**Kick-off memo: portable step-up transformer for building sites**

Site crews run power tools at the end of long leads, where the 100 V supply sags and the tools stall. They need a step-up transformer that one person carries to the job, plugs in and switches on. We plan 3,000 a year.

**Supply and output.** 100 V, 50/60 Hz, from a 30 A circuit with an earthed L5-30 socket. Fault current there is at most 1 kA. With 100 V at the plug it must give 115 V and 125 V, each within 3% at no load and at full load. One tool must be able to use all that the 30 A supply can give, continuously, at 40 °C. At each voltage we want one L5-30 socket and two earthed 15 A sockets to JIS C 8303. Isolation from the supply isn't required.

**Safety.** Overloaded or overheated, it must switch off and stay off until the user acts. It must show when it is live. Site earths are unreliable, so it also needs its own connection to an earth point 1 m away. It is used under cover, in dust. Apart from the sockets, no opening may admit a 4 mm rod. Every lead that leaves the case must bear a 100 N pull.

**Carrying and stowing.** At most 12 kg with its leads. Stowed in the van it must fit a space 300 mm long, 160 mm wide and 215 mm high, leads not counted. It is carried in one hand and snatched off tailgates, so the handle must bear 370 N. The hand needs 25 mm of finger room over a width of 90 mm.

**Service.** A repairer must be able to open it with a screwdriver.

**Making.** We are a transformer maker with a small sheet-metal shop. Our presses take no die the size of a case panel, and one fitter wires each unit by hand.

---

**How much transformer is really needed**

The supply gives 30 A at 100 V, so 3 kVA passes through the box. At 125 V the tool draws 24 A. With two separate windings the core would have to carry all 3 kVA. Since isolation isn't required, I can add 25 V to the supply with an autotransformer, and then only 3,000 × (1 − 100/125) = 600 VA goes through the core. Core and copper for that come to about 6.3 kg. Their mass grows roughly with VA to the power 0.75, so five times the rating would weigh about 21 kg, against a limit of 12 kg for everything. The autotransformer it is.

I choose scrapless EI laminations with a 44.4 mm tongue and 22.2 × 66.6 mm windows, stacked to 55 mm. About 107 sheets of 0.5 mm give 2,375 mm² of iron. With 148 turns across 100 V at 50 Hz the peak flux density is 100 / (4.44 × 50 × 148 × 0.002375) = 1.28 T. At 60 Hz it is only 1.07 T. The series winding adds 23 turns for 115.5 V and 38 for 125.7 V, a little high to allow for the drop under load.

The common winding carries only 30 − 24 = 6 A, so 1.5 mm wire runs at 3.4 A/mm². The series winding carries up to 26 A in 4 × 2.24 mm strip, at 2.9 A/mm². Each has four layers, so that both windings start and finish at the top, and the tap comes out there too. With the polyester wraps the build is 17.7 mm, which leaves 2.3 mm to the core's outer legs. A 40 mm tongue with a 20 × 60 mm window and the same stack would need 164 common turns and five layers of each winding: about 22 mm of build where 18 mm is free.

**Getting rid of 47 W without letting the site in**

The common winding loses about 6² × 0.46 Ω = 16.6 W hot, the strip 24² × 0.029 Ω = 16.7 W, and the iron about 14 W, so I reckon with 47 W. A sealed case has some 0.16 m² of surface. At 10 W/m²K its walls alone would rise 29 K, and the coil's own rise comes on top. A fan would draw dust through the windings. I use slots 3.2 mm wide, 40 on each side in two rows. Each row, counted over both sides, opens 36 cm². Air enters the lower row and leaves through the upper one, which runs over the cover's shoulders. The estimated winding rise is 75 K, or 115 °C on a 40 °C day. The nylon bobbin limits the insulation to class B, 130 °C.

**Fitting it into the van's space**

The core stands across the case, 133.2 mm inside a 140 mm width. Turned a quarter, it would lengthen the case by up to 27 mm and hardly narrow it, because two columns of outlets need 120 mm anyway. Breaker, outlets, protectors and lamp sit on the front panel, and the leads enter at the rear.

The case is two pieces. A 1.2 mm steel chassis forms floor, front and rear and carries every electrical unit. A 1 mm cover forms the top and both sides. A drawn box would need a die larger than our presses take. Both pieces are punched on the turret and bent. One slot tool makes all 80 vents. The cover runs 17 mm past the front panel, which shelters the breaker's toggle. Ten M4 screws hold it.

**A handle that disappears**

A fixed handle, 10.5 mm thick and arched by 2 mm, would stand 37.5 mm above the cover to give 25 mm of finger room. At 215 mm from the ground it would leave nothing to spare. So the grip lies on the cover and rises 26 mm when lifted. Two wire loops turn in folded brackets, and their inner bars slide outward in slots in the grip until they meet the slots' ends.

At 370 N each loop, inclined when raised, pulls 185 × 33/26.9 = 227 N. That puts about 200 MPa in the 3.2 mm wire, which drawn low-carbon steel bears. The grip is glass-filled nylon moulded over a 1.2 × 14 mm steel strap, which joins the two loops even if the nylon cracks. Under each bracket a 1.5 mm channel carries the load across to the cover's shoulders at about 70 MPa. A 28 mm strip of the cover alone would see 185 × 112/4 / 4.7 = 1,100 MPa.

**Making the rest at 3,000 a year**

Brackets and bearers are small enough for dies. Their holes and notches are pierced in the flat, outside the folds. The strap is cut by laser and formed on the multi-slide, and the loops come from a wire former. The bobbin is moulded, with 2 mm walls that thin a little by their draft. The core frames are turret work like the case. The laminations are stamped and left loose, and bolts and varnish hold them. The four core bolts run in insulating sleeves and are insulated at their nuts; otherwise bolts and frames would close a shorted turn.

**Switching off and staying off**

I buy a two-pole 30 A breaker with a delay for the inrush, a breaking capacity of 1.5 kA and a shunt trip. A thermostat on the common winding closes at 130 °C and fires that trip, so nothing restarts until someone lifts the toggle. A thermostat that opened the circuit itself would switch the tool back on as it cooled. Each pair of 15 A sockets sits behind one push-to-reset 15 A protector. A neon lamp lies across the switched side. The outlets, terminal block, strain reliefs, cord clamp, clips, warning label, feet and fasteners are bought too.

**Order of assembly**

The bobbin is wound with the thermostat between the windings, then laminated, framed, varnished and baked. Meanwhile the fitter puts the front-panel units into the empty chassis, sticks the warning label between the sockets and lays the outlet looms, while there is room for hands. The transformer comes down 12 mm behind its place, clear of the looms, moves forward over four welded studs and is nutted down. Then come the supply and feed wires, and the two leads through the rear panel. The earth lead's clamp lies inside that panel and is screwed on from outside, where the transformer isn't in the driver's way. The handle is screwed to the cover from inside. The cover's earth wire is connected with the cover standing alongside, and the cover goes on last.

**Check against the brief**

- Voltages: 115.5 and 125.7 V at no load, under 1% off where 3% is allowed, met. At full load I expect about 114 V on the lower one and 124 V on the higher one, where 111.6 and 121.3 V are the least allowed; to be tested.
- Full 30 A supply, continuously at 40 °C: conductors and L5-30 outlets are sized for it; the 75 K rise, and whether the breaker holds at 30 A in the warm case, are to be tested.
- Sockets: met, but the two 15 A sockets at each voltage share 15 A.
- Fault current: met by the breaker, 1.5 kA against 1 kA. The 15 A protectors' breaking capacity isn't shown; their maker must confirm it for a fault at a socket, with this breaker ahead.
- Switching off and staying off: provided for; the thermal trip is to be tested.
- Live indication: met by the lamp, which lights when the outlets are live.
- Earth connection: met, with a 1.5 m lead and clip for a point 1 m away.
- Openings: met, 3.2 mm at the widest against a 4 mm rod.
- Dust: the slots let fine dust in; its effect on cooling is to be tested.
- Lead pull: to be tested. The thin earth lead's strain relief may slip below 100 N. This is the weaker of the two leads. With the strain relief alone, its bolted ring would then take the load, and a hard pull could cost the user the earth. So a cord clamp inside the rear panel grips this lead and keeps its ring slack. At a friction of 0.3 the clamp's two jaws must press with 100 / (2 × 0.3) = 167 N, and each of its two M4 screws can pull over 1,000 N. If the strain relief slips, the lead comes out by about 7 mm before the clamp takes the pull.
- Stowed size: met, 270 mm over the cord's strain relief, 145 mm over the screw heads and 193 mm over the folded grip, in a space of 300 × 160 × 215 mm.
- Mass: met, 9.4 kg of pieces and under 1 kg of cord and wire, against 12 kg.
- Handle, 370 N: loops and bearers pass by calculation, at 200 and 70 MPa where their steels yield at about 300 and at least 140 MPa. Strap and nylon are estimated at 135 and 30 MPa; these, the brackets and the cover's shoulders are to be tested.
- Finger room: met, 28 mm or more over the middle 90 mm, where 25 mm is needed.
- Opening with a screwdriver: met, ten screws.

I accept two weaknesses. There is no isolation. And the grip hangs on its loops alone, so it can sway lengthwise while carried.

A third I can't accept, even with a warning. The output follows the supply, so a tool on the 125 V socket gets the full 125 V when the sag ends, and a 100 V grinder may then spin fast enough to burst its disc. So a yellow label between the lower sockets bars every grinder that isn't rated for their voltage, and names the voltage of each column. It protects only those who heed it, so the hazard stays open. Before release the brief's author must say whether the sockets may be of a pattern that 100 V tools don't fit; that answer isn't in yet.

design.py (build123d, millimetres) builds the pieces and their assembly, and ends with product, the parts list, where each made piece names the folder of its shop programs. Its other words: bodies: what moves as one, the first standing still; joins: how the copies of a body hold; joints: a tree, each at 0 in the pose drawn; holds_by: the pair that keeps a setting, or hand, or load; stops: copies that meet at the end of a range; loops: pins that close a linkage; order: each copy with the way it comes from, and how far; show: about six seconds of the product at work; along: threaded on before the wire is fixed; in_place: wound, tied or threaded where it sits; yearly: how many are made in a year; spec: the ratings, loads, sizes and flows of such a product; harnesses: wires and cables with their ends, holds and runs, cut to length. Part 1 of 2:

FILE: design.py
"""Portable step-up autotransformer, 3 kVA: 100 V in, 115 V and 125 V out. The outlets face +x."""
from math import cos, radians, sqrt, tan

from build123d import *


# Case
FOOT_H, FOOT_SEAT, FOOT_WASHER = 10, 2.8, (4.3, 10.6, 1)
CASE_L, CASE_W, CASE_TOP = 244, 140, 177.5
COVER_T, COVER_R = 1, 11  # sheet, inside radius
COVER_REAR, COVER_FRONT, COVER_HEM, HOOD_R = -121, 139, 11.5, 25
VENT_L, VENT_W, VENT_PITCH, VENTS = 29, 3.2, 7, 20
LOW_VENT_Z, TOP_VENT_Z = 64.5, 161.5  # lower ends of the two rows
SCREW_IN, MID_SCREW_Z, LOW_SCREW_X = 6, 102.5, 73.5
M3, M4, M5 = 3, 4, 5
M3_CLEAR, M4_CLEAR = 3.4, 4.5
COVER_HOLE, COVER_PLAY = 5, 0.2  # wide, as the screws lie across bends; room a side for both coats of paint
CHASSIS_T, CHASSIS_R, FLANGE = 1.2, 0.6, 14
FLOOR_FLANGE_L, TOP_FLANGE_W, SIDE_FLANGE_Z = 212, 110, (26, 145)  # the side flanges end where the cover's sides still give
PANEL_CORNER, COLLAR_H, CLINCH_HOLE = 5, 1.3, 5.4
CHASSIS_W, CHASSIS_TOP, FLOOR = CASE_W - 2 * (COVER_T + COVER_PLAY), CASE_TOP - COVER_T, FOOT_H + CHASSIS_T
PANEL_X, END_SCREW_X, LOW_SCREW_Z = CASE_L / 2, CASE_L / 2 - SCREW_IN, FOOT_H + SCREW_IN
SIDE_SCREWS = [(s * x, z) for x, z in ((END_SCREW_X, MID_SCREW_Z), (LOW_SCREW_X, LOW_SCREW_Z)) for s in (-1, 1)]
FEET = [(x, y) for x in (-100, 100) for y in (-42, 42)]
FLOOR_EARTHS, REAR_EARTH, COVER_EARTH = [(-85, 20), (62, -10), (62, 10)], (-25, 152), (-40, -44)  # cord, 115 V and 125 V outlets; earth lead and cover's bond (y, z); that bond's other end
RING_ANGLES = [(-90,), (-90, 0), (90, 0), (35, -35), (180,)]  # the rings on each of these studs, from below
CLIP_STUD_Y, CLIP_STUD_Z = 29, 118  # on the rear panel, one for the cord's cores and one for the cover's bond

# Handle; heights are above the cover's paint
PAINT_T = 0.07
HANDLE_Z = CASE_TOP + PAINT_T
BRACKET_X, BRACKET_L, BRACKET_W, BRACKET_H = 85.5, 25, 20, 9
BRACKET_T, BRACKET_R, BRACKET_LEAN, SLIT_W = 1, 3, 5, 0.4  # sheet, outside radius; the four folded walls meet in slits
RELIEF = 1  # the top's corners are open by the folds' reliefs
NOTCH_W, PIVOT_Z = 3.6, 4.2
BOSS_PITCH, BOSS_H, BOSS_THREAD = 10.5, BRACKET_H - BRACKET_T, 6
BEARER_L, BEARER_W, BEARER_H = 112, 28, 10
WIRE, LOOP_L, LOOP_W, LOOP_R = 3.2, 33, 26.5, 3.5  # on the wire's centre line
LOOP_GAP = 6  # passes the grip's end, and then lies inside the bracket
GRIP_L, GRIP_W, GRIP_CORNER = 143, 20, 2
ARCH_R, ARCH_ANGLE, CROWN_Z = 520, 5.2, 10.6  # the edge between roof and sides: an arc that runs on straight at both ends
BASE_H, BASE_R = 6.2, 1
ROOF_H, ROOF_W, ROOF_R, ROOF_LAND = 4.3, 12, 4, 0.6
ROOF_NOSE = [(17, 3.5, 14), (21.5, 2.8, 14), (24.5, 1.2, 15)]  # beyond the arc: distance, height, top width
SLOT_IN, SLOT_OUT, SLOT_H = 3.5, 21.1, 3.8  # the slot's ends, beyond the arc
STRAP_T, STRAP_W, LIP_R, LIP_GAP = 1.2, 14, 0.6, 0.9
LIP_L, LIP_W = 2.8, 21  # the strap's wide tips show in the grip's sides
GROOVE_L, GROOVE_W, GROOVE_PITCH = 91, 2.8, 5.7
DRAFT = 1
ARCH_AXIS = Axis((0, 0, CROWN_Z - ARCH_R), (0, 1, 0))
ARCH_END = Plane(Pos(ARCH_AXIS.position) * Rot(Y=ARCH_ANGLE) * Pos(Z=ARCH_R) * Plane.YZ.location)
SLOT = Plane(ARCH_END.origin, ARCH_END.z_dir, (0, -1, 0))  # x runs along the slot, y = 0 is its roof

# Transformer: scrapless EI 133.2, tongue 44.4, windows 22.2 x 66.6
LEG, STACK, CORE_X = 22.2, 55, -7
PACKS, CORE_LIFT, CORE_HOLE = 11, 4, 7  # nine or ten loose sheets at a time, laid in from alternate sides until the stack has its size
CORE_W, CORE_H, PACK_T = 6 * LEG, 5 * LEG, STACK / PACKS
CORE_Z = FLOOR + CORE_LIFT + CORE_H / 2
CORE_BOLTS = [(y * 2.5 * LEG, z * 2 * LEG) for y in (-1, 1) for z in (-1, 1)]
FRAME_T, FRAME_R, FRAME_FOOT, FRAME_WINDOW = 1.5, 1.5, 34, (91, 69, 2)
FOOT_HOLE_X, FOOT_HOLE_Y, FOOT_SLOT = 22, 52.5, (10, 7)  # the slots take a stack of 52 to 58
SHELF_Z, SHELF_W, SHELF_HOLE_X, SHELF_HOLE_Y = 138, 26, 13, 38  # each frame's top is folded in over the core
MOUNTS = [(CORE_X + s * (STACK / 2 + FOOT_HOLE_X), y) for s in (-1, 1) for y in (-FOOT_HOLE_Y, FOOT_HOLE_Y)]
BORE_PLAY, BOBBIN_WALL, BOBBIN_DRAFT, FORMER_R = 0.35, 2, 0.5, 2.5
BOBBIN_H, CHEEK_L, CHEEK_W, CHEEK_R = 66.2, 106, 88, 6
LEAD_PITCH, LEAD_SLOT, LEADS = 10, 6, 5
FORMER_L, FORMER_W = (size + BORE_PLAY + 2 * BOBBIN_WALL for size in (STACK, 2 * LEG))
COIL_H, COMMON_MARGIN, SERIES_MARGIN = BOBBIN_H - 2 * BOBBIN_WALL, 1, 5
COMMON_BUILD, SERIES_BUILD, WRAP_T = 6.8, 9.7, 0.6  # four layers each, so that all ends and the tap come out at the top
SENSOR_SIZE, SENSOR_Z, SENSOR_TERMINALS = (4, 7.6, 19), 22, [(0, -1.5), (0, 1.5)]  # the thermostat, wound in between the windings
SERIES_IN = COMMON_BUILD + WRAP_T
COIL_BUILD = SERIES_IN + SERIES_BUILD + WRAP_T
VOLTS, HZ, RATING = 100, 50, 3000
COMMON_TURNS, TAP_TURNS, SERIES_TURNS = 148, 23, 38  # 100 V, + 15.5 V, + 25.7 V at 1.3 T

# Front and rear panel: places as (y, z)
BREAKER_AT, BREAKER_SIZE, BREAKER_CUT = (0, 125), (38, 51, 47), (14, 24)
BREAKER_SCREWS = [(y, z) for y in (-9.5, 9.5) for z in (-21, 21)]
BREAKER_TERMINALS = {"live in": (-9.5, 15, 90, 1), "neutral in": (9.5, 15, 90, 1), "live out": (-9.5, -15, 180, 2), "neutral out": (9.5, -15, 0, 2)}  # place, the way the screw faces, rings under it
TRIP_TERMINAL, THROW, TOGGLE_DEPTH = (0, 0), 50, 3  # the trip coil lies between this tab and neutral out
COLUMNS, FACE_H, SOCKET_PLAY = (-41, 41), 5, 0.6  # 115 V, 125 V; the sockets' faces stand higher than their screws
OUTLETS_AT, OUTLET_SIZE = [(y, 63) for y in COLUMNS], (34, 70, 22)
SOCKET_D, SOCKET_PITCH, OUTLET_SCREWS = 31, 38, 83.3
OUTLET_CLAMPS, OUTLET_EARTH = {"live": (10, 0), "neutral": (-10, 0)}, (0, -25)
CLAMP_SIZE, ENTRY_D, ENTRY_PITCH = (7, 15, 10), 2.5, 8  # a push-in clamp with two entries
LOCKING_AT, LOCKING_D, LOCKING_BODY, LOCKING_SCREWS = [(y, 140) for y in COLUMNS], 35, (38, 28), 50
LOCKING_TERMINALS = {"live": (10, 6, 90, 2), "neutral": (-10, 6, 90, 2), "earth": (0, -12, 90, 1)}  # as the breaker's
BLADE_CIRCLE, BLADE_T, BLADES = 25.4, 1.8, [(30, 9.5, 20), (150, 12, 20), (270, 9.5, 23)]  # L5-30: angle, width, length of live, neutral and earth
PROTECTORS_AT, PROTECTOR_SIZE, PROTECTOR_D, PROTECTOR_NECK = [(-11, 48), (11, 48)], (14, 29, 32), 10, 8
PROTECTOR_TERMINALS = {"in": (0, 9), "out": (0, -9)}
LAMP_AT, LAMP_D, LAMP_HOLE, LAMP_L = (0, 84), 10, 10.2, 30  # the protectors take the same hole
CORD_AT, CORD_D, CORD_HOLE = (42, 45), 12.6, (22, 19.8)  # hole and its flats
EARTH_LEAD_AT, EARTH_LEAD_D, EARTH_LEAD_HOLE = (-10, 49), 3.8, (8, 7.3)
LEAD_CLAMP_AT, LEAD_CLAMP_SIZE, LEAD_CLAMP_PITCH = (-10, 100), (12, 24, 8), 16  # grips the earth lead above its bush
LEAD_CLAMP_HOLES = [(LEAD_CLAMP_AT[0] + s * LEAD_CLAMP_PITCH / 2, LEAD_CLAMP_AT[1]) for s in (-1, 1)]
WARNING_AT, WARNING_SIZE = (0, 25), (48, 22, 0.25)  # between the lower sockets
PLUG_AT, PLUG_D, PLUG_L = (0, 140), 42, 70  # on the floor (x, y)
CLIP_AT, CLIP_D = (-265, 36), 10  # on the floor (x, y)

# Small parts
BLOCK_SIZE, BLOCK_PITCH, BLOCK_EAR, BLOCK_SCREW_X = (28, 56, 10), 14, 4, 6.5
POLE_RINGS = {115: (1, 1), 100: (2, 2), 0: (1, 2), 125: (1, 1)}  # the block's poles by their volts: rings under the rear and the front screw
POLES = {volts: (k - 1.5) * BLOCK_PITCH for k, volts in enumerate(POLE_RINGS)}
P_CLIP_SIZE, SMALL_CLIP_SIZE, P_CLIP_WALL, P_CLIP_LEGS = (10, 19), (4, 11), 2.3, 1.6  # sizes: the bore, and its distance from the screw, which leaves a socket room
LAMP_TERMINALS, TERMINAL_L = [(0, 3), (0, -3)], 6
PLATE_W, PLATE_T, PLATE_L, PLATE_ROOT, PLATE_FOOT = 9, 1.5, 15, 4, (2, 13)  # a screw terminal's plate, whose wide foot is moulded into its unit
RING_D, RING_T, RING_REACH, RING_BARREL, RING_AXIS = 9.5, 1, 15, (5.6, 6.8), 3
TAB, SMALL_TAB = (6.3, 0.8, 10), (2.8, 0.8, 8)  # quick-connect tabs, IEC 61210
STUD_L, STUD_FLANGE, BUSH_FLANGE, BUSH_COLLAR = 16, 1, 1.2, 4
SLEEVE_D, SLEEVE_BORE, SLEEVE_L, SNAP_GROOVE = 6.8, 5.2, 53, 1.7
TOOTHED_M4, SPRING_M5, PLAIN_M5, CONTACT_M5 = (4.3, 8, 0.9), (5.1, 9.2, 1.2), (5.3, 10, 1), (5.1, 12, 1.1)  # bore, outside, thickness

UP, DOWN = (Align.CENTER, Align.CENTER, Align.MIN), (Align.CENTER, Align.CENTER, Align.MAX)
FRONT, REAR = Plane.YZ.offset(PANEL_X), Plane((-PANEL_X, 0, 0), (0, -1, 0), (-1, 0, 0))
BEHIND_FRONT = FRONT.offset(-CHASSIS_T)
OUTLET_EARTH_SEAT = Pos(*OUTLET_EARTH, -OUTLET_SIZE[2] - TERMINAL_L) * Rot(X=180)


def screw_places(y, top):
    """The ten places of the cover's screws, on faces at that width and height; z points outward."""
    return [*[Pos(x, s * y, z) * Rot(X=-90 * s) for s in (-1, 1) for x, z in SIDE_SCREWS], *[Pos(s * END_SCREW_X, 0, top) for s in (-1, 1)]]


FLANGE_HOLES = screw_places(CHASSIS_W / 2, CHASSIS_TOP)
BOSSES = [s * BRACKET_X + k * BOSS_PITCH / 2 for s in (-1, 1) for k in (-1, 1)]
BREAKER_HOLES = [(BREAKER_AT[0] + y, BREAKER_AT[1] + z) for y, z in BREAKER_SCREWS]
OUTLET_HOLES = [(y, z + s * pitch / 2) for places, pitch in ((OUTLETS_AT, OUTLET_SCREWS), (LOCKING_AT, LOCKING_SCREWS)) for y, z in places for s in (-1, 1)]
SOCKETS = [(y, z + s * SOCKET_PITCH / 2) for y, z in OUTLETS_AT for s in (-1, 1)]
FRONT_HOLES = {M3_CLEAR: BREAKER_HOLES, M4_CLEAR: OUTLET_HOLES, LAMP_HOLE: [LAMP_AT, *PROTECTORS_AT], SOCKET_D + SOCKET_PLAY: SOCKETS, LOCKING_D + SOCKET_PLAY: LOCKING_AT}


def arc_length(radius, thickness, k, angle=90):
    """What a bend takes in the flat."""
    return radians(angle) * (radius + k * thickness)


COVER_K = 0.5
COVER_BEND = arc_length(COVER_R, COVER_T, COVER_K)
COVER_FLAT_W, COVER_SHOULDER = CASE_W - 2 * (COVER_R + COVER_T), CASE_TOP - COVER_R - COVER_T
TOP_VENT_Y = COVER_FLAT_W / 2 - (VENT_L - COVER_BEND - (COVER_SHOULDER - TOP_VENT_Z))  # where the slots end on top


def make_cover():
    with BuildPart() as cover:
        with BuildSketch(Plane.YZ.offset(COVER_REAR)):
            RectangleRounded(CASE_W, 2 * CASE_TOP, COVER_R + COVER_T)
            RectangleRounded(CASE_W - 2 * COVER_T, 2 * CHASSIS_TOP, COVER_R, mode=Mode.SUBTRACT)
        extrude(amount=COVER_FRONT - COVER_REAR)
        split(bisect_by=Plane.XY.offset(COVER_HEM))
        fillet(cover.edges().filter_by(Axis.Y).group_by(Axis.Z)[0].group_by(Axis.X)[-1], HOOD_R)
        with BuildSketch(Plane.XZ.offset(CASE_W / 2), Plane.XZ.offset(-COVER_FLAT_W / 2)):
            with Locations((0, LOW_VENT_Z + VENT_L / 2), (0, TOP_VENT_Z + VENT_L / 2)):
                with GridLocations(VENT_PITCH, 0, VENTS, 1):
                    SlotOverall(VENT_L, VENT_W, rotation=90)
            with Locations(*SIDE_SCREWS):
                Circle(COVER_HOLE / 2)
        extrude(amount=-COVER_R - COVER_T, mode=Mode.SUBTRACT)
        with BuildSketch(Plane.XY.offset(CASE_TOP)):
            with GridLocations(VENT_PITCH, 2 * TOP_VENT_Y + VENT_L, VENTS, 2):  # the upper slots run on over the bend
                SlotOverall(VENT_L, VENT_W, rotation=90)
            with Locations((-END_SCREW_X, 0), (END_SCREW_X, 0)):
                Circle(COVER_HOLE / 2)
            with Locations(*[(x, 0) for x in BOSSES]):
                Circle(M4_CLEAR / 2)
        extrude(amount=-COVER_T, mode=Mode.SUBTRACT)
    return cover.part


def folded_ring(width, height):
    """The section of a box folded from the chassis' sheet."""
    with BuildSketch() as ring:
        RectangleRounded(width, height, CHASSIS_R + CHASSIS_T)
        RectangleRounded(width - 2 * CHASSIS_T, height - 2 * CHASSIS_T, CHASSIS_R, mode=Mode.SUBTRACT)
    return ring.sketch


def flatted_hole(d, flats):
    with BuildSketch() as hole:
        Circle(d / 2)
        Rectangle(2 * d, flats, mode=Mode.INTERSECT)
    return hole.sketch


def collar(d, thickness):
    """Drawn out of the sheet and tapped."""
    return make_washer(d, d + thickness, COLLAR_H)


def make_chassis():
    height, bend = CHASSIS_TOP - FOOT_H, CHASSIS_R + CHASSIS_T
    with BuildPart() as chassis:
        with BuildSketch(Plane.XZ):  # floor, front and rear
            with Locations((0, FOOT_H + height / 2)):
                add(folded_ring(CASE_L, height))
            with Locations((0, CHASSIS_TOP)):
                Rectangle(CASE_L - 2 * FLANGE, 2 * FLANGE, mode=Mode.SUBTRACT)
        extrude(amount=CHASSIS_W / 2 - bend, both=True)
        with BuildSketch(Plane.YZ):  # the panels' corners clear the cover's bends
            Polygon((TOP_FLANGE_W / 2, CHASSIS_TOP + 1), (TOP_FLANGE_W / 2, CHASSIS_TOP - bend), (CHASSIS_W / 2 - bend - PANEL_CORNER, CHASSIS_TOP - bend),
                    (CHASSIS_W / 2 - bend, CHASSIS_TOP - bend - PANEL_CORNER), (CHASSIS_W / 2, CHASSIS_TOP - bend - PANEL_CORNER), (CHASSIS_W / 2, CHASSIS_TOP + 1), align=None)
            mirror(about=Plane.YZ)
        extrude(amount=CASE_L, both=True, mode=Mode.SUBTRACT)
        with BuildSketch(Plane.YZ):  # the floor's flanges
            with Locations((0, FOOT_H + FLANGE)):
                add(folded_ring(CHASSIS_W, 2 * FLANGE))
                Rectangle(CASE_W, 2 * FLANGE, align=(Align.CENTER, Align.MIN), mode=Mode.SUBTRACT)
        extrude(amount=FLOOR_FLANGE_L / 2, both=True)
        with BuildSketch(Plane.XY.offset(SIDE_FLANGE_Z[0])):  # the panels' flanges
            add(folded_ring(CASE_L, CHASSIS_W))
            Rectangle(CASE_L - 2 * FLANGE, CASE_W, mode=Mode.SUBTRACT)
        extrude(amount=SIDE_FLANGE_Z[1] - SIDE_FLANGE_Z[0])
        with Locations(*[Pos(x, y, FLOOR) for x, y in FEET]):
            add(collar(M4, CHASSIS_T))
            Cylinder(M4 / 2, CHASSIS_T, align=DOWN, mode=Mode.SUBTRACT)
        with Locations(*FLANGE_HOLES):  # for clinch nuts
            Cylinder(CLINCH_HOLE / 2, CHASSIS_T, align=DOWN, mode=Mode.SUBTRACT)
        with BuildSketch(FRONT):
            with Locations(BREAKER_AT):
                Rectangle(*BREAKER_CUT)
            for d, places in FRONT_HOLES.items():
                with Locations(*places):
                    Circle(d / 2)
        with BuildSketch(Plane.YZ.offset(CHASSIS_T - PANEL_X)):
            for place, hole in ((CORD_AT, CORD_HOLE), (EARTH_LEAD_AT, EARTH_LEAD_HOLE)):
                with Locations(place):
                    add(flatted_hole(*hole))
            with Locations(*LEAD_CLAMP_HOLES):
                Circle(M4_CLEAR / 2)
        extrude(amount=-CHASSIS_T, mode=Mode.SUBTRACT)
    return chassis.part


def bracket_top(size):
    """Half the flat top, in the bracket's length or width."""
    return size / 2 - BRACKET_H * tan(radians(BRACKET_LEAN)) - BRACKET_R * tan(radians(45 - BRACKET_LEAN / 2))


def wall_end(size, z):
    """Where a wall ends at that height, short of the walls that stand across it."""
    return size / 2 - z * tan(radians(BRACKET_LEAN)) - BRACKET_T / cos(radians(BRACKET_LEAN)) - SLIT_W


def bracket_walls(span, length):
    """The top and two opposite walls, which run along x."""
    with BuildPart() as walls:
        with BuildSketch(Plane.YZ):
            for inset, mode in ((0, Mode.ADD), (BRACKET_T, Mode.SUBTRACT)):
                with BuildSketch(mode=Mode.PRIVATE) as form:
                    Trapezoid(span - 2 * inset / cos(radians(BRACKET_LEAN)), BRACKET_H - inset, 90 - BRACKET_LEAN, align=(Align.CENTER, Align.MIN))
                    fillet(form.vertices().group_by(Axis.Y)[-1], BRACKET_R - inset)
                add(form.sketch, mode=mode)
        extrude(amount=length / 2, both=True)
        with BuildSketch(Plane.XZ):
            root, shoulder = bracket_top(length) - RELIEF / 2, BRACKET_H - BRACKET_R
            Polygon((0, 0), (wall_end(length, 0), 0), (wall_end(length, shoulder), shoulder), (root, shoulder + RELIEF), (root, BRACKET_H), (0, BRACKET_H), align=None)
            mirror(about=Plane.YZ)
        extrude(amount=span, both=True, mode=Mode.INTERSECT)
    return walls.part


def make_handle_bracket():
    with BuildPart() as bracket:
        add(bracket_walls(BRACKET_W, BRACKET_L))
        add(bracket_walls(BRACKET_L, BRACKET_W), rotation=(0, 0, 90))
        with BuildSketch(Plane.XZ):
            SlotCenterToCenter(2 * PIVOT_Z, NOTCH_W, rotation=90)
        extrude(amount=BRACKET_W, both=True, mode=Mode.SUBTRACT)
    return bracket.part


def make_handle_bearer():
    """A channel welded under each bracket, which takes the weight across to the cover's bends; its back is z = 0."""
    with BuildPart() as bearer:
        with BuildSketch(Plane.XZ):
            with Locations((0, -BEARER_H)):
                RectangleRounded(BEARER_W, 2 * BEARER_H, FRAME_R + FRAME_T)
                RectangleRounded(BEARER_W - 2 * FRAME_T, 2 * (BEARER_H - FRAME_T), FRAME_R, mode=Mode.SUBTRACT)
        extrude(amount=BEARER_L / 2, both=True)
        split(bisect_by=Plane.XY.offset(-BEARER_H))
        with GridLocations(BOSS_PITCH, 0, 2, 1):
            Hole(M4_CLEAR / 2)
    return bearer.part


def make_handle_loop():
    """The wire's two ends are the pivots and lie along y; the grip's bar is at +x."""
    y = LOOP_W / 2
    with BuildPart() as loop:
        with BuildLine():
            FilletPolyline((0, LOOP_GAP / 2), (0, y), (LOOP_L, y), (LOOP_L, -y), (0, -y), (0, -LOOP_GAP / 2), radius=LOOP_R)
        with BuildSketch(Plane.XZ.offset(-LOOP_GAP / 2)):
            Circle(WIRE / 2)
        sweep()
    return loop.part


def slot_z(x):
    """Height of the middle of the grip's slot."""
    return ARCH_END.origin.Z - (x - ARCH_END.origin.X) * tan(radians(ARCH_ANGLE)) - SLOT_H / 2 / cos(radians(ARCH_ANGLE))


def slot_outline(grow):
    """The slot from the side, or grown by the strap that lines it."""
    with BuildSketch() as outline:
        with Locations((SLOT_IN - grow, grow)):
            Rectangle(SLOT_OUT - SLOT_H / 2 - SLOT_IN + grow, SLOT_H + 2 * grow, align=(Align.MIN, Align.MAX))
        fillet(outline.vertices().group_by(Axis.X)[0].sort_by(Axis.Y)[0], LIP_R + grow)
        with Locations((SLOT_OUT - SLOT_H / 2, -SLOT_H / 2)):
            Circle(SLOT_H / 2 + grow)
    return outline.sketch


def make_grip_strap():
    """The grip's steel core. Each end is folded back round a loop's bar, and its wide tip is turned up to close the eye."""
    with BuildPart() as strap:
        with BuildSketch(SLOT) as eye:
            add(slot_outline(STRAP_T))
            add(slot_outline(0), mode=Mode.SUBTRACT)
            Rectangle(SLOT_IN, STRAP_T, align=Align.MIN)
            Rectangle(SLOT_IN, LIP_GAP, align=(Align.MIN, Align.MAX), mode=Mode.SUBTRACT)
        extrude(amount=STRAP_W / 2, both=True)
        with BuildSketch(SLOT):
            add(eye.sketch_local)
            Rectangle(SLOT_IN - STRAP_T + LIP_L, BASE_H, align=(Align.MIN, Align.MAX), mode=Mode.INTERSECT)
        extrude(amount=LIP_W / 2, both=True)
        with BuildSketch(ARCH_END):
            Rectangle(STRAP_W, STRAP_T, align=(Align.CENTER, Align.MIN))
        revolve(axis=ARCH_AXIS, revolution_arc=-ARCH_ANGLE)
        mirror(about=Plane.YZ)
    return strap.part


def arch(low, high):
    """A wide band that follows the grip's edge, from low to high above it."""
    with BuildPart() as band:
        with BuildSketch(ARCH_END) as section:
            with Locations((0, (low + high) / 2)):
                Rectangle(4 * GRIP_W, high - low)
        extrude(amount=GRIP_L / 2)
        revolve(section.sketch.face(), ARCH_AXIS, -ARCH_ANGLE)
        mirror(about=Plane.YZ)
    return band.part


def grooves():
    """They core the grip out from below, and hold the strap in the mould."""
    with BuildPart() as cores:
        with BuildSketch():
            with GridLocations(0, GROOVE_PITCH, 1, 3):
                SlotOverall(GROOVE_L, GROOVE_W)
        extrude(amount=CROWN_Z + 1, taper=DRAFT)
        add(arch(-2 * CROWN_Z, 0), mode=Mode.INTERSECT)
    return cores.part


def roof_section(height, top):
    with BuildSketch() as section:
        Polygon((-GRIP_W / 2 - ROOF_LAND, 0), (GRIP_W / 2 + ROOF_LAND, 0), (top / 2, height), (-top / 2, height), align=None)
        fillet(section.vertices().group_by(Axis.Y)[-1], ROOF_R)
    return section.face()


def make_grip():
    """Moulded in one piece over the strap."""
    with BuildPart() as grip:
        revolve(ARCH_END * roof_section(ROOF_H, ROOF_W), ARCH_AXIS, -ARCH_ANGLE)
        loft([ARCH_END.offset(run) * roof_section(height, width) for run, height, width in [(0, ROOF_H, ROOF_W), *ROOF_NOSE]], ruled=True)
        mirror(about=Plane.YZ)
        add(arch(-BASE_H, 0))
        with BuildSketch(Plane.XY.offset(-1)):
            RectangleRounded(GRIP_L, GRIP_W, GRIP_CORNER)
        extrude(amount=2 * CROWN_Z, taper=DRAFT, mode=Mode.INTERSECT)
        underside = [edge for face in grip.faces() if face.normal_at().Z < -0.9 for edge in face.edges()]
        fillet([edge for edge in underside if underside.count(edge) == 1], BASE_R)
        slot = extrude(SLOT * slot_outline(0), GRIP_W, both=True, mode=Mode.SUBTRACT)
        add([slot.mirror(Plane.YZ), grooves(), make_grip_strap()], mode=Mode.SUBTRACT)
    return grip.part


def make_e_pack():
    """The core's middle is the origin; the sheets lie square to x."""
    with BuildPart() as pack:
        with BuildSketch(Plane.YZ):
            with Locations((0, -LEG / 2)):
                Rectangle(CORE_W, 4 * LEG)
            with GridLocations(3 * LEG, 0, 2, 1):
                Rectangle(LEG, 3 * LEG, mode=Mode.SUBTRACT)
            with Locations(*CORE_BOLTS):
                Circle(CORE_HOLE / 2, mode=Mode.SUBTRACT)
        extrude(amount=PACK_T / 2, both=True)
    return pack.part


def make_i_pack():
    with BuildPart() as pack:
        with BuildSketch(Plane.YZ):
            with Locations((0, 2 * LEG)):
                Rectangle(CORE_W, LEG)
            with Locations(*CORE_BOLTS):
                Circle(CORE_HOLE / 2, mode=Mode.SUBTRACT)
        extrude(amount=PACK_T / 2, both=True)
    return pack.part


def make_core_frame():
    """The face on the core is x = 0, the foot stands on z = 0."""
    middle, top = CORE_Z - FLOOR, SHELF_Z - FLOOR
    with BuildPart() as frame:
        with BuildSketch(Plane.XZ) as section:
            Rectangle(FRAME_FOOT, FRAME_T, align=Align.MIN)
            Rectangle(FRAME_T, top, align=Align.MIN)
            with Locations((FRAME_T, top)):
                Rectangle(SHELF_W, FRAME_T, align=Align.MAX)
            for inside, outside in (((FRAME_T, FRAME_T), (0, 0)), ((0, top - FRAME_T), (FRAME_T, top))):
                fillet(section.vertices().sort_by_distance(inside)[0], FRAME_R)
                fillet(section.vertices().sort_by_distance(outside)[0], FRAME_R + FRAME_T)
        extrude(amount=CORE_W / 2, both=True)
        with BuildSketch(Plane.YZ.shift_origin((0, 0, middle))):
            RectangleRounded(*FRAME_WINDOW)
            with Locations(*CORE_BOLTS):
                Circle(CORE_HOLE / 2)
        with BuildSketch():
            with Locations((FOOT_HOLE_X, -FOOT_HOLE_Y), (FOOT_HOLE_X, FOOT_HOLE_Y)):
                SlotOverall(*FOOT_SLOT)
        extrude(amount=FRAME_T, mode=Mode.SUBTRACT)
        with Locations(*[Pos(-SHELF_HOLE_X, s * SHELF_HOLE_Y, top - FRAME_T) * Rot(X=180) for s in (-1, 1)]):
            add(collar(M5, FRAME_T))
            Cylinder(M5 / 2, FRAME_T, align=DOWN, mode=Mode.SUBTRACT)
    return frame.part


def crowned(length, width, corner):
    """A rectangle whose long sides fall away from x = 0 by the bobbin's draft."""
    x, y = length / 2, width / 2 - length / 2 * tan(radians(BOBBIN_DRAFT))
    with BuildSketch() as outline:
        Polygon((x, -y), (x, y), (0, width / 2), (-x, y), (-x, -y), (0, -width / 2), align=None)
        fillet(outline.vertices().filter_by(lambda v: abs(v.X) > 1), corner)
    return outline.sketch


def bobbin_bore():
    """EI bobbin: 0.35 over tongue and stack at the waist, 0.95 at the mouths."""
    with BuildPart() as bore:
        with BuildSketch():
            RectangleRounded(STACK + BORE_PLAY, 2 * LEG + BORE_PLAY, BOBBIN_WALL / 4)
        extrude(amount=BOBBIN_H / 2, taper=-BOBBIN_DRAFT)
        mirror(about=Plane.XY)
    return bore.part


def make_bobbin():
    with BuildPart() as bobbin:
        with BuildSketch():
            add(crowned(CHEEK_L, CHEEK_W, CHEEK_R))
        extrude(amount=BOBBIN_H / 2, both=True)
        with BuildSketch(Plane.XZ):  # the winding room opens toward both ends
            x, z = CHEEK_L, COIL_H / 2 + CHEEK_L * tan(radians(BOBBIN_DRAFT))
            Polygon((x, -z), (x, z), (0, COIL_H / 2), (-x, z), (-x, -z), (0, -COIL_H / 2), align=None)
        extrude(amount=CHEEK_W, both=True, mode=Mode.SUBTRACT)
        with BuildSketch():
            add(crowned(FORMER_L, FORMER_W, FORMER_R))
        extrude(amount=BOBBIN_H / 2, both=True)
        fillet(bobbin.edges().filter_by(lambda edge: edge.is_interior), BOBBIN_WALL / 3)
        add(bobbin_bore(), mode=Mode.SUBTRACT)
        with BuildSketch(Plane.XY.offset(BOBBIN_H / 2)):  # slots for the windings' ends at the rear and the thermostat's leads in front
            with Locations(*[Pos(-FORMER_L / 2 - 1, (k - LEADS // 2) * LEAD_PITCH) * Rot(Z=180) for k in range(LEADS)], Pos(FORMER_L / 2 + COMMON_BUILD, 0)):
                Trapezoid(LEAD_SLOT, CHEEK_L / 4, 90 - DRAFT, rotation=90, align=(Align.CENTER, Align.MAX))
        extrude(amount=-BOBBIN_WALL, mode=Mode.SUBTRACT)
    return bobbin.part


def coil_outline(build, bulge):
    """The coil's section at that build; in front it bulges over the thermostat."""
    x, y, w = FORMER_L / 2 - FORMER_R, FORMER_W / 2 - FORMER_R, SENSOR_SIZE[1] / 2
    with BuildSketch() as outline:
        Polygon((-x, -y), (x, -y), (x + bulge, -w), (x + bulge, w), (x, y), (-x, y), align=None)
        offset(amount=FORMER_R + build)
    return outline.sketch


def coil_layer(inner, build, height, bulge=SENSOR_SIZE[0]):
    with BuildPart() as layer:
        with BuildSketch():
            add(coil_outline(inner + build, bulge))
            add(coil_outline(inner, bulge), mode=Mode.SUBTRACT)
        extrude(amount=height / 2, both=True)
    return layer.part


def make_common_winding():
    return coil_layer(0, COMMON_BUILD, COIL_H - 2 * COMMON_MARGIN, bulge=0)


def make_barrier():
    return coil_layer(COMMON_BUILD, WRAP_T, COIL_H)


def make_series_winding():
    return coil_layer(SERIES_IN, SERIES_BUILD, COIL_H - 2 * SERIES_MARGIN)


def make_outer_wrap():
    return coil_layer(COIL_BUILD - WRAP_T, WRAP_T, COIL_H)


# Bought parts
def make_screw(d, length, head_d, head_h, rim):
    """Cross-recessed, with a domed head over a rim of that height."""
    with BuildPart() as screw:
        with BuildSketch(Plane.XZ):
            with BuildLine():
                Polyline((0, head_h), (0, -length), (d / 2, -length), (d / 2, 0), (head_d / 2, 0), (head_d / 2, rim))
                TangentArc((0, head_h), (head_d / 2, rim), tangent=(1, 0))
            make_face()
        revolve(axis=Axis.Z)
        with BuildSketch(Plane.XZ, Plane.YZ):
            Polygon((-0.55 * d, head_h), (-0.15 * d, 0.3), (0.15 * d, 0.3), (0.55 * d, head_h), align=None)
        extrude(amount=d / 8, both=True, mode=Mode.SUBTRACT)
    return screw.part


def make_nut(d, flats, height):
    with BuildPart() as nut:
        with BuildSketch():
            RegularPolygon(flats / 2, 6, major_radius=False)
            Circle(d / 2, mode=Mode.SUBTRACT)
        extrude(amount=height)
    return nut.part


def make_flange_nut():
    with BuildPart() as nut:
        add([make_nut(M5, 8, 5), make_washer(M5, 11.8, 1)])
    return nut.part


def make_clinch_nut():
    with BuildPart() as nut:
        Cylinder(7.9 / 2, 2, align=UP)
        Cylinder(CLINCH_HOLE / 2, 0.9, align=DOWN)
        Hole(M4 / 2)
    return nut.part


def make_core_bolt():
    with BuildPart() as bolt:
        with BuildSketch():
            RegularPolygon(8 / 2, 6, major_radius=False)
        extrude(amount=3.5)
        Cylinder(M5 / 2, 70, align=DOWN)
    return bolt.part


def make_core_bush():
    """Insulates a bolt's nut end, so that bolts and frames form no shorted turn."""
    with BuildPart() as bush:
        Cylinder(12 / 2, BUSH_FLANGE, align=UP)
        Cylinder(SLEEVE_D / 2, BUSH_COLLAR, align=DOWN)
        Hole(SLEEVE_BORE / 2)
    return bush.part


def make_washer(bore, d, thickness):
    with BuildPart() as washer:
        Cylinder(d / 2, thickness, align=UP)
        Hole(bore / 2)
    return washer.part


def make_weld_boss():
    with BuildPart() as boss:
        Cylinder(7.5 / 2, STUD_FLANGE, align=UP)
        Cylinder(6 / 2, BOSS_H, align=UP)
        with Locations((0, 0, BOSS_H)):
            Hole(M4 / 2, BOSS_THREAD)
    return boss.part


def make_weld_stud():
    with BuildPart() as stud:
        Cylinder(6.5 / 2, STUD_FLANGE, align=UP)
        Cylinder(M5 / 2, STUD_L, align=UP)
    return stud.part


def make_foot():
    with BuildPart() as foot:
        Cone(17 / 2, 20 / 2, FOOT_H, align=DOWN)
        fillet(foot.edges().group_by(Axis.Z)[0], 1)
        with Locations(Pos(Z=-FOOT_H) * Rot(X=180)):
            CounterBoreHole(FOOT_WASHER[0] / 2, 9 / 2, FOOT_H - FOOT_SEAT)
        with Locations((0, 0, -FOOT_SEAT)):
            Cylinder(FOOT_WASHER[1] / 2, FOOT_WASHER[2], align=UP, mode=Mode.SUBTRACT)  # its washer is moulded in
    return foot.part


def make_bush(cord, d, flats):
    """Snap-in strain relief for panels of 0.8 to 1.6; the head seats on the panel at z = 0."""
    with BuildPart() as bush:
        Cylinder(d / 2 - 0.1, SNAP_GROOVE, align=DOWN)
        with Locations((0, 0, -SNAP_GROOVE)):
            Cone(d / 2 - 0.9, d / 2 + 0.5, 3.5 + 0.3 * d, align=DOWN)
        Box(2 * d, flats - 0.2, 2 * d, mode=Mode.INTERSECT)
        with BuildSketch():
            add(flatted_hole(d + 3, flats + 2.4))
        extrude(amount=2.4 + 0.3 * d)
        Hole(cord / 2)
    return bush.part


def make_breaker():
    """Its face lies on the panel's back at z = 0."""
    with BuildPart() as case:
        Box(*BREAKER_SIZE, align=DOWN)
        with Locations(*BREAKER_SCREWS):
            Hole(M3 / 2, 7)
        with Locations(Pos(Z=-TOGGLE_DEPTH) * Rot(Y=90)):  # the toggle's well and pivot
            Cylinder(9.2, 12.4, mode=Mode.SUBTRACT)
            Cylinder(1.55, 18.4, mode=Mode.SUBTRACT)
        add(make_breaker_terminals(), mode=Mode.SUBTRACT)
    return case.part


def make_breaker_toggle():
    with BuildPart() as toggle:
        with Locations(Rot(Y=90)):
            Cylinder(9, 12)
            Cylinder(1.5, 18)
        Box(12, 5, 19, align=UP)
        fillet(toggle.edges().group_by(Axis.Z)[-1], 1.5)
    return toggle.part


def make_ring_terminal():
    """JIS C 2805 R5.5-5: an M5 stud, one wire of 2.63 to 6.64 mm2."""
    with BuildPart() as terminal:
        with BuildSketch():
            Circle(RING_D / 2)
            Rectangle(RING_REACH, RING_BARREL[0], align=(Align.MIN, Align.CENTER))
            Circle(PLAIN_M5[0] / 2, mode=Mode.SUBTRACT)
        extrude(amount=RING_T)
        with BuildSketch(Plane.YZ.offset(RING_REACH)):
            with Locations((0, RING_AXIS)):
                Circle(RING_BARREL[0] / 2)
        extrude(amount=-RING_BARREL[1])
    return terminal.part


def terminal_screw(rings):
    """Stands on its plate at z = 0, with room for that many rings under its head."""
    return Pos(Z=rings * RING_T) * make_screw(M4, 5, 8, 2.6, 1.2)


def plate_seats(spots, depth):
    """The faces of the plates that stand out of a unit's back; z is the screw's axis."""
    return {name: Pos(x, y, -depth - TERMINAL_L) * Rot(Z=facing) * Rot(Y=90) for name, (x, y, facing, _) in spots.items()}


def screw_terminals(spots, depth):
    with BuildPart() as terminals:
        for name, seat in plate_seats(spots, depth).items():
            with Locations(seat * Pos(X=-TERMINAL_L - PLATE_ROOT)):
                for size in ((PLATE_L, PLATE_W), PLATE_FOOT):
                    Box(*size, PLATE_T, align=(Align.MIN, Align.CENTER, Align.MAX))
            add(seat * terminal_screw(spots[name][-1]))
    return terminals.part


def tabs(places, depth, size):
    with BuildPart() as blades:
        with Locations(*[(x, y, -depth) for x, y in places]):
            Box(*size, align=DOWN)
        chamfer(blades.edges().filter_by(Axis.Y).group_by(Axis.Z)[0], size[1])
    return blades.part


def make_breaker_terminals():
    with BuildPart() as terminals:
        add([screw_terminals(BREAKER_TERMINALS, BREAKER_SIZE[2]), tabs([TRIP_TERMINAL], BREAKER_SIZE[2], SMALL_TAB)])
    return terminals.part


def make_outlet_terminals():
    """Two clamps sunk in the outlet's back, and the earth screw on it."""
    with BuildPart() as terminals:
        with Locations(*[(x, y, -OUTLET_SIZE[2]) for x, y in OUTLET_CLAMPS.values()]):
            Box(*CLAMP_SIZE, align=UP)
            with GridLocations(0, ENTRY_PITCH, 1, 2):
                Hole(ENTRY_D / 2)
        with Locations(OUTLET_EARTH_SEAT):
            Box(PLATE_W, PLATE_W, TERMINAL_L, align=DOWN)
            add(terminal_screw(1))
    return terminals.part


def make_outlet():
    """JIS C 8303 duplex, 15 A 125 V, earthed: blades 6.3 x 1.5 at 12.7, pin 4.75 at 11.9. Its face lies on the panel's back."""
    with BuildPart() as outlet:
        Box(*OUTLET_SIZE, align=DOWN)
        Box(14, OUTLET_SCREWS + 10, 4, align=DOWN)
        with GridLocations(0, OUTLET_SCREWS, 1, 2):
            Hole(M4 / 2)
        with GridLocations(0, SOCKET_PITCH, 1, 2):
            Cylinder(SOCKET_D / 2, FACE_H, align=UP)
        with BuildSketch(Plane.XY.offset(FACE_H)):
            with GridLocations(0, SOCKET_PITCH, 1, 2):
                for x, long in ((-12.7 / 2, 8.7), (12.7 / 2, 7)):
                    with Locations((x, 4)):
                        Rectangle(2.2, long)
                with Locations((0, 4 - 11.9)):
                    Circle(5.2 / 2)
        extrude(amount=-OUTLET_SIZE[2], mode=Mode.SUBTRACT)
        with Locations(*[(x, y, -OUTLET_SIZE[2]) for x, y in OUTLET_CLAMPS.values()]):
            Box(*CLAMP_SIZE, align=UP, mode=Mode.SUBTRACT)
    return outlet.part


def blade(angle, width, play=0):
    """The section of a locking blade or, with play, of its slot. The earth's has a key."""
    with BuildSketch() as section:
        with PolarLocations(BLADE_CIRCLE / 2, 1, angle):
            Rectangle(8, width)
        Circle((BLADE_CIRCLE + BLADE_T + play) / 2, mode=Mode.INTERSECT)
        Circle((BLADE_CIRCLE - BLADE_T - play) / 2, mode=Mode.SUBTRACT)
        if angle == BLADES[-1][0]:
            with PolarLocations(BLADE_CIRCLE / 2 - 1.5, 1, angle + 16):
                Rectangle(3.5 + play, BLADE_T + play)
    return section.sketch


def make_locking_outlet():
    """L5-30R, 30 A 125 V. Its ears lie on the panel's back."""
    with BuildPart() as outlet:
        Cylinder(LOCKING_BODY[0] / 2, LOCKING_BODY[1], align=DOWN)
        Box(12, LOCKING_SCREWS + 10, 4, align=DOWN)
        with GridLocations(0, LOCKING_SCREWS, 1, 2):
            Hole(M4 / 2)
        Cylinder(LOCKING_D / 2, FACE_H, align=UP)
        with BuildSketch(Plane.XY.offset(FACE_H)):
            add([blade(angle, width + 1, 0.7) for angle, width, _ in BLADES])
        extrude(amount=-LOCKING_BODY[1], mode=Mode.SUBTRACT)
        add(screw_terminals(LOCKING_TERMINALS, LOCKING_BODY[1]), mode=Mode.SUBTRACT)
    return outlet.part


def make_lamp():
    with BuildPart() as lamp:
        Cylinder(LAMP_D / 2, LAMP_L, align=DOWN)
        Cylinder(LAMP_D / 2 + 1, 3, align=UP)
        fillet(lamp.edges().group_by(Axis.Z)[-1], 2)
    return lamp.part


def make_protector():
    """Its shoulder lies on the panel's back."""
    with BuildPart() as protector:
        Box(*PROTECTOR_SIZE, align=DOWN)
        Cylinder(PROTECTOR_D / 2, PROTECTOR_NECK, align=UP)
        Cylinder(6 / 2, PROTECTOR_NECK + 4, align=UP)
    return protector.part


def make_thermostat():
    with BuildPart() as thermostat:
        Box(*SENSOR_SIZE, align=UP)
        fillet(thermostat.edges().filter_by(Axis.Z), 1)
    return thermostat.part


def make_thermostat_terminals():
    """The crimps in which its two leads begin."""
    with BuildPart() as crimps:
        with Locations(*SENSOR_TERMINALS):
            Cylinder(1.5 / 2, TERMINAL_L, align=DOWN)
    return crimps.part


def make_block_terminals():
    """A plate with two screws for each pole, on a moulded-in insert."""
    with BuildPart() as poles:
        with Locations(*[(0, y, BLOCK_SIZE[2]) for y in POLES.values()]):
            Box(22, PLATE_W, PLATE_T, align=UP)
            Cone(8 / 2, 5 / 2, TERMINAL_L, align=DOWN)
        for volts, y in POLES.items():
            for x, rings in zip((-BLOCK_SCREW_X, BLOCK_SCREW_X), POLE_RINGS[volts]):
                add(Pos(x, y, BLOCK_SIZE[2] + PLATE_T) * terminal_screw(rings))
    return poles.part


def make_terminal_block():
    """Four poles between barriers; the windings land on the rear screws, the wiring on the front ones."""
    with BuildPart() as block:
        Box(*BLOCK_SIZE, align=UP)
        Box(12, 2 * SHELF_HOLE_Y + 12, BLOCK_EAR, align=UP)
        with GridLocations(0, 2 * SHELF_HOLE_Y, 1, 2):
            Hole(PLAIN_M5[0] / 2)
        with GridLocations(0, BLOCK_PITCH, 1, len(POLES) + 1):
            Box(BLOCK_SIZE[0], 2, 2 * BLOCK_SIZE[2], align=UP)
        add(make_block_terminals(), mode=Mode.SUBTRACT)
    return block.part


def make_p_clip(d, reach):
    """The screw's axis is z; the leads run along x."""
    r = d / 2 + P_CLIP_WALL
    with BuildPart() as clip:
        with BuildSketch(Plane.YZ):
            with Locations((reach, 0)):
                Rectangle(reach + 6, P_CLIP_LEGS, align=(Align.MAX, Align.MIN))
            with Locations((reach, r)):
                Circle(r)
                Circle(d / 2, mode=Mode.SUBTRACT)
        extrude(amount=6, both=True)
        Hole(PLAIN_M5[0] / 2)
    return clip.part


def make_lead_clamp():
    """Two jaws, drawn closed on the lead, which runs along x. The lower one lies on the panel at z = 0, the upper one is tapped."""
    with BuildPart() as clamp:
        Box(*LEAD_CLAMP_SIZE, align=UP)
        with GridLocations(0, LEAD_CLAMP_PITCH, 1, 2):
            Hole(M4 / 2)
        with Locations(Pos(Z=P_CLIP_WALL + EARTH_LEAD_D / 2) * Rot(Y=90)):
            Cylinder(EARTH_LEAD_D / 2, LEAD_CLAMP_SIZE[0], mode=Mode.SUBTRACT)
    return clamp.part


def make_warning_label():
    with BuildPart() as label:
        with BuildSketch():
            RectangleRounded(WARNING_SIZE[0], WARNING_SIZE[1], 2)
        extrude(amount=WARNING_SIZE[2])
    return label.part


def make_plug():
    with BuildPart() as plug:
        Cylinder(PLUG_D / 2, PLUG_L / 2, align=UP)
        with Locations((0, 0, PLUG_L / 2)):
            Cone(PLUG_D / 2, CORD_D / 2 + 2, PLUG_L / 2, align=UP)
        fillet(plug.edges().filter_by(GeomType.CIRCLE), 1.5)
    return plug.part


def make_plug_blades():
    """Locking plug L5-30P: the neutral is wider, the earth keyed and longer."""
    with BuildPart() as blades:
        for angle, width, length in BLADES:
            extrude(blade(angle, width), length, dir=(0, 0, -1))
            with Locations(Rot(Z=angle) * Pos(BLADE_CIRCLE / 2, -width / 2)):  # the notch that locks behind the socket's face
                Box(8, 6, 6, align=DOWN, mode=Mode.SUBTRACT)
    return blades.part


def make_earth_clip():
    """The lead enters at the origin, the jaws point to -x."""
    with BuildPart() as clip:
        with BuildSketch(Plane.XZ):
            Polygon((0, -CLIP_D / 2), (0, 3), (-20, 3), (-8, 10), (-9, 11.5), (-26, 5), (-50, 0), (-50, -2), (-26, -CLIP_D / 2), align=None)
            Polygon((-28, -2), (-28, 2), (-48, -1), align=None, mode=Mode.SUBTRACT)
        extrude(amount=4, both=True)
    return clip.part


# Where the copies sit
FLIP = Rot(X=180)
HANDLE, CORE = Pos(Z=HANDLE_Z), Pos(CORE_X, 0, CORE_Z)

BREAKER, LAMP = BEHIND_FRONT * Pos(*BREAKER_AT), FRONT * Pos(*LAMP_AT)
OUTLETS = [BEHIND_FRONT * Pos(*place) for place in OUTLETS_AT]
LOCKING_OUTLETS, PROTECTORS = ([BEHIND_FRONT * Pos(*place) for place in places] for places in (LOCKING_AT, PROTECTORS_AT))
SENSOR = CORE * Pos(FORMER_L / 2 + COMMON_BUILD + SENSOR_SIZE[0] / 2, 0, SENSOR_Z) * FLIP
BLOCK, P_CLIP = Pos(CORE_X - STACK / 2 + SHELF_HOLE_X, 0, SHELF_Z), Pos(CORE_X + STACK / 2 - SHELF_HOLE_X, SHELF_HOLE_Y, SHELF_Z)
SHELF_SCREWS = [*[BLOCK * Pos(0, s * SHELF_HOLE_Y, BLOCK_EAR) for s in (-1, 1)], P_CLIP * Pos(Z=P_CLIP_LEGS)]
PLUG = Pos(*PLUG_AT, PLUG_D / 2) * Rot(Y=-90)
CLIP = Pos(*CLIP_AT, CLIP_D / 2)
PACK_PLACES = [CORE * Pos(X=(k + 0.5) * PACK_T - STACK / 2) * Rot(X=180 * k) for k in range(PACKS)]
BOLT_ENDS = [CORE * Pos(STACK / 2 + FRAME_T, y, z) * Rot(Y=90) for y, z in CORE_BOLTS]
EARTH_STUDS = [*[Pos(x, y, FLOOR) for x, y in FLOOR_EARTHS], Pos(CHASSIS_T - PANEL_X, *REAR_EARTH) * Rot(Y=90), Pos(*COVER_EARTH, CHASSIS_TOP) * FLIP]
CLIP_STUDS = [Pos(CHASSIS_T - PANEL_X, 0, CLIP_STUD_Z) * Rot(X=turn) * Pos(Y=CLIP_STUD_Y) * Rot(Y=90) for turn in (0, 180)]
STUDS, STUD_SEAT = EARTH_STUDS + CLIP_STUDS, Pos(Z=STUD_FLANGE + PLAIN_M5[2])
RINGS = {(number, level): stud * STUD_SEAT * Pos(Z=level * RING_T) * Rot(Z=angle)
         for number, (stud, angles) in enumerate(zip(EARTH_STUDS, RING_ANGLES), 1) for level, angle in enumerate(angles)}
STUD_STACKS = [*[len(angles) * RING_T for angles in RING_ANGLES], P_CLIP_LEGS, P_CLIP_LEGS]  # what each stud's nut clamps
CORD_CLIP, BOND_CLIP = (stud * STUD_SEAT for stud in CLIP_STUDS)
LEAD_CLAMP = Pos(CHASSIS_T - PANEL_X, *LEAD_CLAMP_AT) * Rot(Y=90)
NUT_SEATS = [*[place * Pos(Z=BUSH_FLANGE + PLAIN_M5[2]) for place in BOLT_ENDS],
             *[stud * STUD_SEAT * Pos(Z=stack) for stud, stack in zip(STUDS, STUD_STACKS)]]
BOLT_HEADS = [place * Pos(Z=-STACK - 2 * FRAME_T) * FLIP for place in BOLT_ENDS]
BAR_X, BAR_STOP_X = BRACKET_X - LOOP_L, SLOT.from_local_coords((SLOT_OUT - WIRE / 2 - 0.05, -SLOT_H / 2)).X
LOOP_TILT = Vector(LOOP_L, slot_z(BAR_X) - PIVOT_Z).get_angle(Vector(1, 0))
LIFT = PIVOT_Z + sqrt(LOOP_L ** 2 - (BRACKET_X - BAR_STOP_X) ** 2) - slot_z(BAR_STOP_X)

if __name__ == "__main__":
    pan_m3, pan_m4, pan_m5 = make_screw(M3, 6, 5.6, 2.4, 1.3), make_screw(M4, 8, 8, 3.1, 1.7), make_screw(M5, 10, 9.5, 3.7, 2)
    cover_screw, plain_m5, frame = make_screw(M4, 8, 9, 2.4, 0.4), make_washer(*PLAIN_M5), make_core_frame()
    e_pack, i_pack, bracket, loop, outlet = make_e_pack(), make_i_pack(), make_handle_bracket(), make_handle_loop(), make_outlet()
    assembly = Compound(children=[
        make_chassis(),  # Chassis-1
        make_cover(),  # Cover-1
        *[place * Pos(Z=-CHASSIS_T) * FLIP * make_clinch_nut() for place in FLANGE_HOLES],  # Clinch nut
        *[place * cover_screw for place in screw_places(CASE_W / 2, CASE_TOP)],  # Cover screw
        HANDLE * make_grip(),  # Grip-1
        HANDLE * make_grip_strap(),  # Grip strap-1
        *[HANDLE * Rot(Z=turn) * Pos(-BRACKET_X, 0, PIVOT_Z) * Rot(Y=-LOOP_TILT) * loop for turn in (0, 180)],  # Handle loop
        *[HANDLE * Pos(X=x) * bracket for x in (-BRACKET_X, BRACKET_X)],  # Handle bracket
        *[HANDLE * Pos(x, 0, BOSS_H) * FLIP * make_weld_boss() for x in BOSSES],  # Weld boss
        *[Pos(x, 0, CHASSIS_TOP) * make_handle_bearer() for x in (-BRACKET_X, BRACKET_X)],  # Handle bearer
        *[Pos(x, 0, CHASSIS_TOP - FRAME_T) * FLIP * make_washer(*TOOTHED_M4) for x in BOSSES],  # Toothed washer
        *[Pos(x, 0, CHASSIS_TOP - FRAME_T - TOOTHED_M4[2]) * FLIP * pan_m4 for x in BOSSES],  # Handle screw
        CORE * make_bobbin(),  # Bobbin-1
        CORE * make_common_winding(),  # Common winding-1
        SENSOR * make_thermostat(),  # Thermostat-1
        SENSOR * make_thermostat_terminals(),  # Thermostat terminals-1
        CORE * make_barrier(),  # Barrier-1
        CORE * make_series_winding(),  # Series winding-1
        CORE * make_outer_wrap(),  # Outer wrap-1
        *[place * e_pack for place in PACK_PLACES],  # E lamination pack
        *[place * i_pack for place in PACK_PLACES],  # I lamination pack
        *[Pos(CORE_X, 0, FLOOR) * Rot(Z=turn) * Pos(X=STACK / 2) * frame for turn in (180, 0)],  # Core frame
        *[place * Pos(Z=PLAIN_M5[2]) * make_core_bolt() for place in BOLT_HEADS],  # Core bolt
        *[place * FLIP * make_washer(SLEEVE_BORE, SLEEVE_D, SLEEVE_L) for place in BOLT_HEADS],  # Bolt sleeve
        *[place * make_core_bush() for place in BOLT_ENDS],  # Insulating bush
        *[place * plain_m5 for place in BOLT_HEADS + [end * Pos(Z=BUSH_FLANGE) for end in BOLT_ENDS] + [stud * Pos(Z=STUD_FLANGE) for stud in STUDS]],  # Plain washer
        *[place * make_washer(*SPRING_M5) for place in NUT_SEATS],  # Spring washer
        *[place * Pos(Z=SPRING_M5[2]) * make_nut(M5, 8, 4.7) for place in NUT_SEATS],  # Nut
        *[Pos(x, y, FLOOR) * make_weld_stud() for x, y in MOUNTS],  # Mounting stud
        *[Pos(x, y, FLOOR + FRAME_T) * make_washer(*CONTACT_M5) for x, y in MOUNTS],  # Mounting washer
        *[Pos(x, y, FLOOR + FRAME_T + CONTACT_M5[2]) * make_flange_nut() for x, y in MOUNTS],  # Mounting nut
        BLOCK * make_terminal_block(),  # Terminal block-1
        BLOCK * make_block_terminals(),  # Block terminals-1
        *[place * make_p_clip(*P_CLIP_SIZE) for place in (P_CLIP, CORD_CLIP)],  # P-clip
        BOND_CLIP * make_p_clip(*SMALL_CLIP_SIZE),  # Small P-clip-1
        *[place * pan_m5 for place in SHELF_SCREWS],  # Shelf screw
        BREAKER * make_breaker(),  # Breaker-1
        BREAKER * Pos(Z=-TOGGLE_DEPTH) * Rot(X=THROW / 2) * make_breaker_toggle(),  # Breaker toggle-1
        BREAKER * make_breaker_terminals(),  # Breaker terminals-1
        *[FRONT * Pos(*place) * pan_m3 for place in BREAKER_HOLES],  # Breaker screw
        *[place * outlet for place in OUTLETS],  # Outlet
        *[place * make_outlet_terminals() for place in OUTLETS],  # Outlet terminals
        *[place * make_locking_outlet() for place in LOCKING_OUTLETS],  # Locking outlet
        *[place * screw_terminals(LOCKING_TERMINALS, LOCKING_BODY[1]) for place in LOCKING_OUTLETS],  # Locking outlet terminals
        *[FRONT * Pos(*place) * pan_m4 for place in OUTLET_HOLES],  # Outlet screw
        *[place * make_protector() for place in PROTECTORS],  # Outlet protector
        *[place * tabs(PROTECTOR_TERMINALS.values(), PROTECTOR_SIZE[2], TAB) for place in PROTECTORS],  # Protector terminals
        *[place * Pos(Z=CHASSIS_T) * make_nut(PROTECTOR_D, 13, 2) for place in PROTECTORS],  # Protector nut
        LAMP * make_lamp(),  # Pilot lamp-1
        LAMP * tabs(LAMP_TERMINALS, LAMP_L, SMALL_TAB),  # Lamp terminals-1
        LAMP * Pos(Z=-CHASSIS_T) * FLIP * make_nut(LAMP_D, 13, 2),  # Lamp nut-1
        REAR * Pos(-CORD_AT[0], CORD_AT[1]) * make_bush(CORD_D, *CORD_HOLE),  # Cord bush-1
        REAR * Pos(-EARTH_LEAD_AT[0], EARTH_LEAD_AT[1]) * make_bush(EARTH_LEAD_D, *EARTH_LEAD_HOLE),  # Earth lead bush-1
        LEAD_CLAMP * make_lead_clamp(),  # Lead clamp-1
        *[REAR * Pos(-y, z) * pan_m4 for y, z in LEAD_CLAMP_HOLES],  # Lead clamp screw
        FRONT * Pos(*WARNING_AT) * make_warning_label(),  # Warning label-1
        *[place * make_weld_stud() for place in EARTH_STUDS],  # Earth stud
        *[place * make_weld_stud() for place in CLIP_STUDS],  # Clip stud
        *[place * make_ring_terminal() for place in RINGS.values()],  # Earth ring terminal
        *[Pos(x, y, FOOT_H) * make_foot() for x, y in FEET],  # Foot
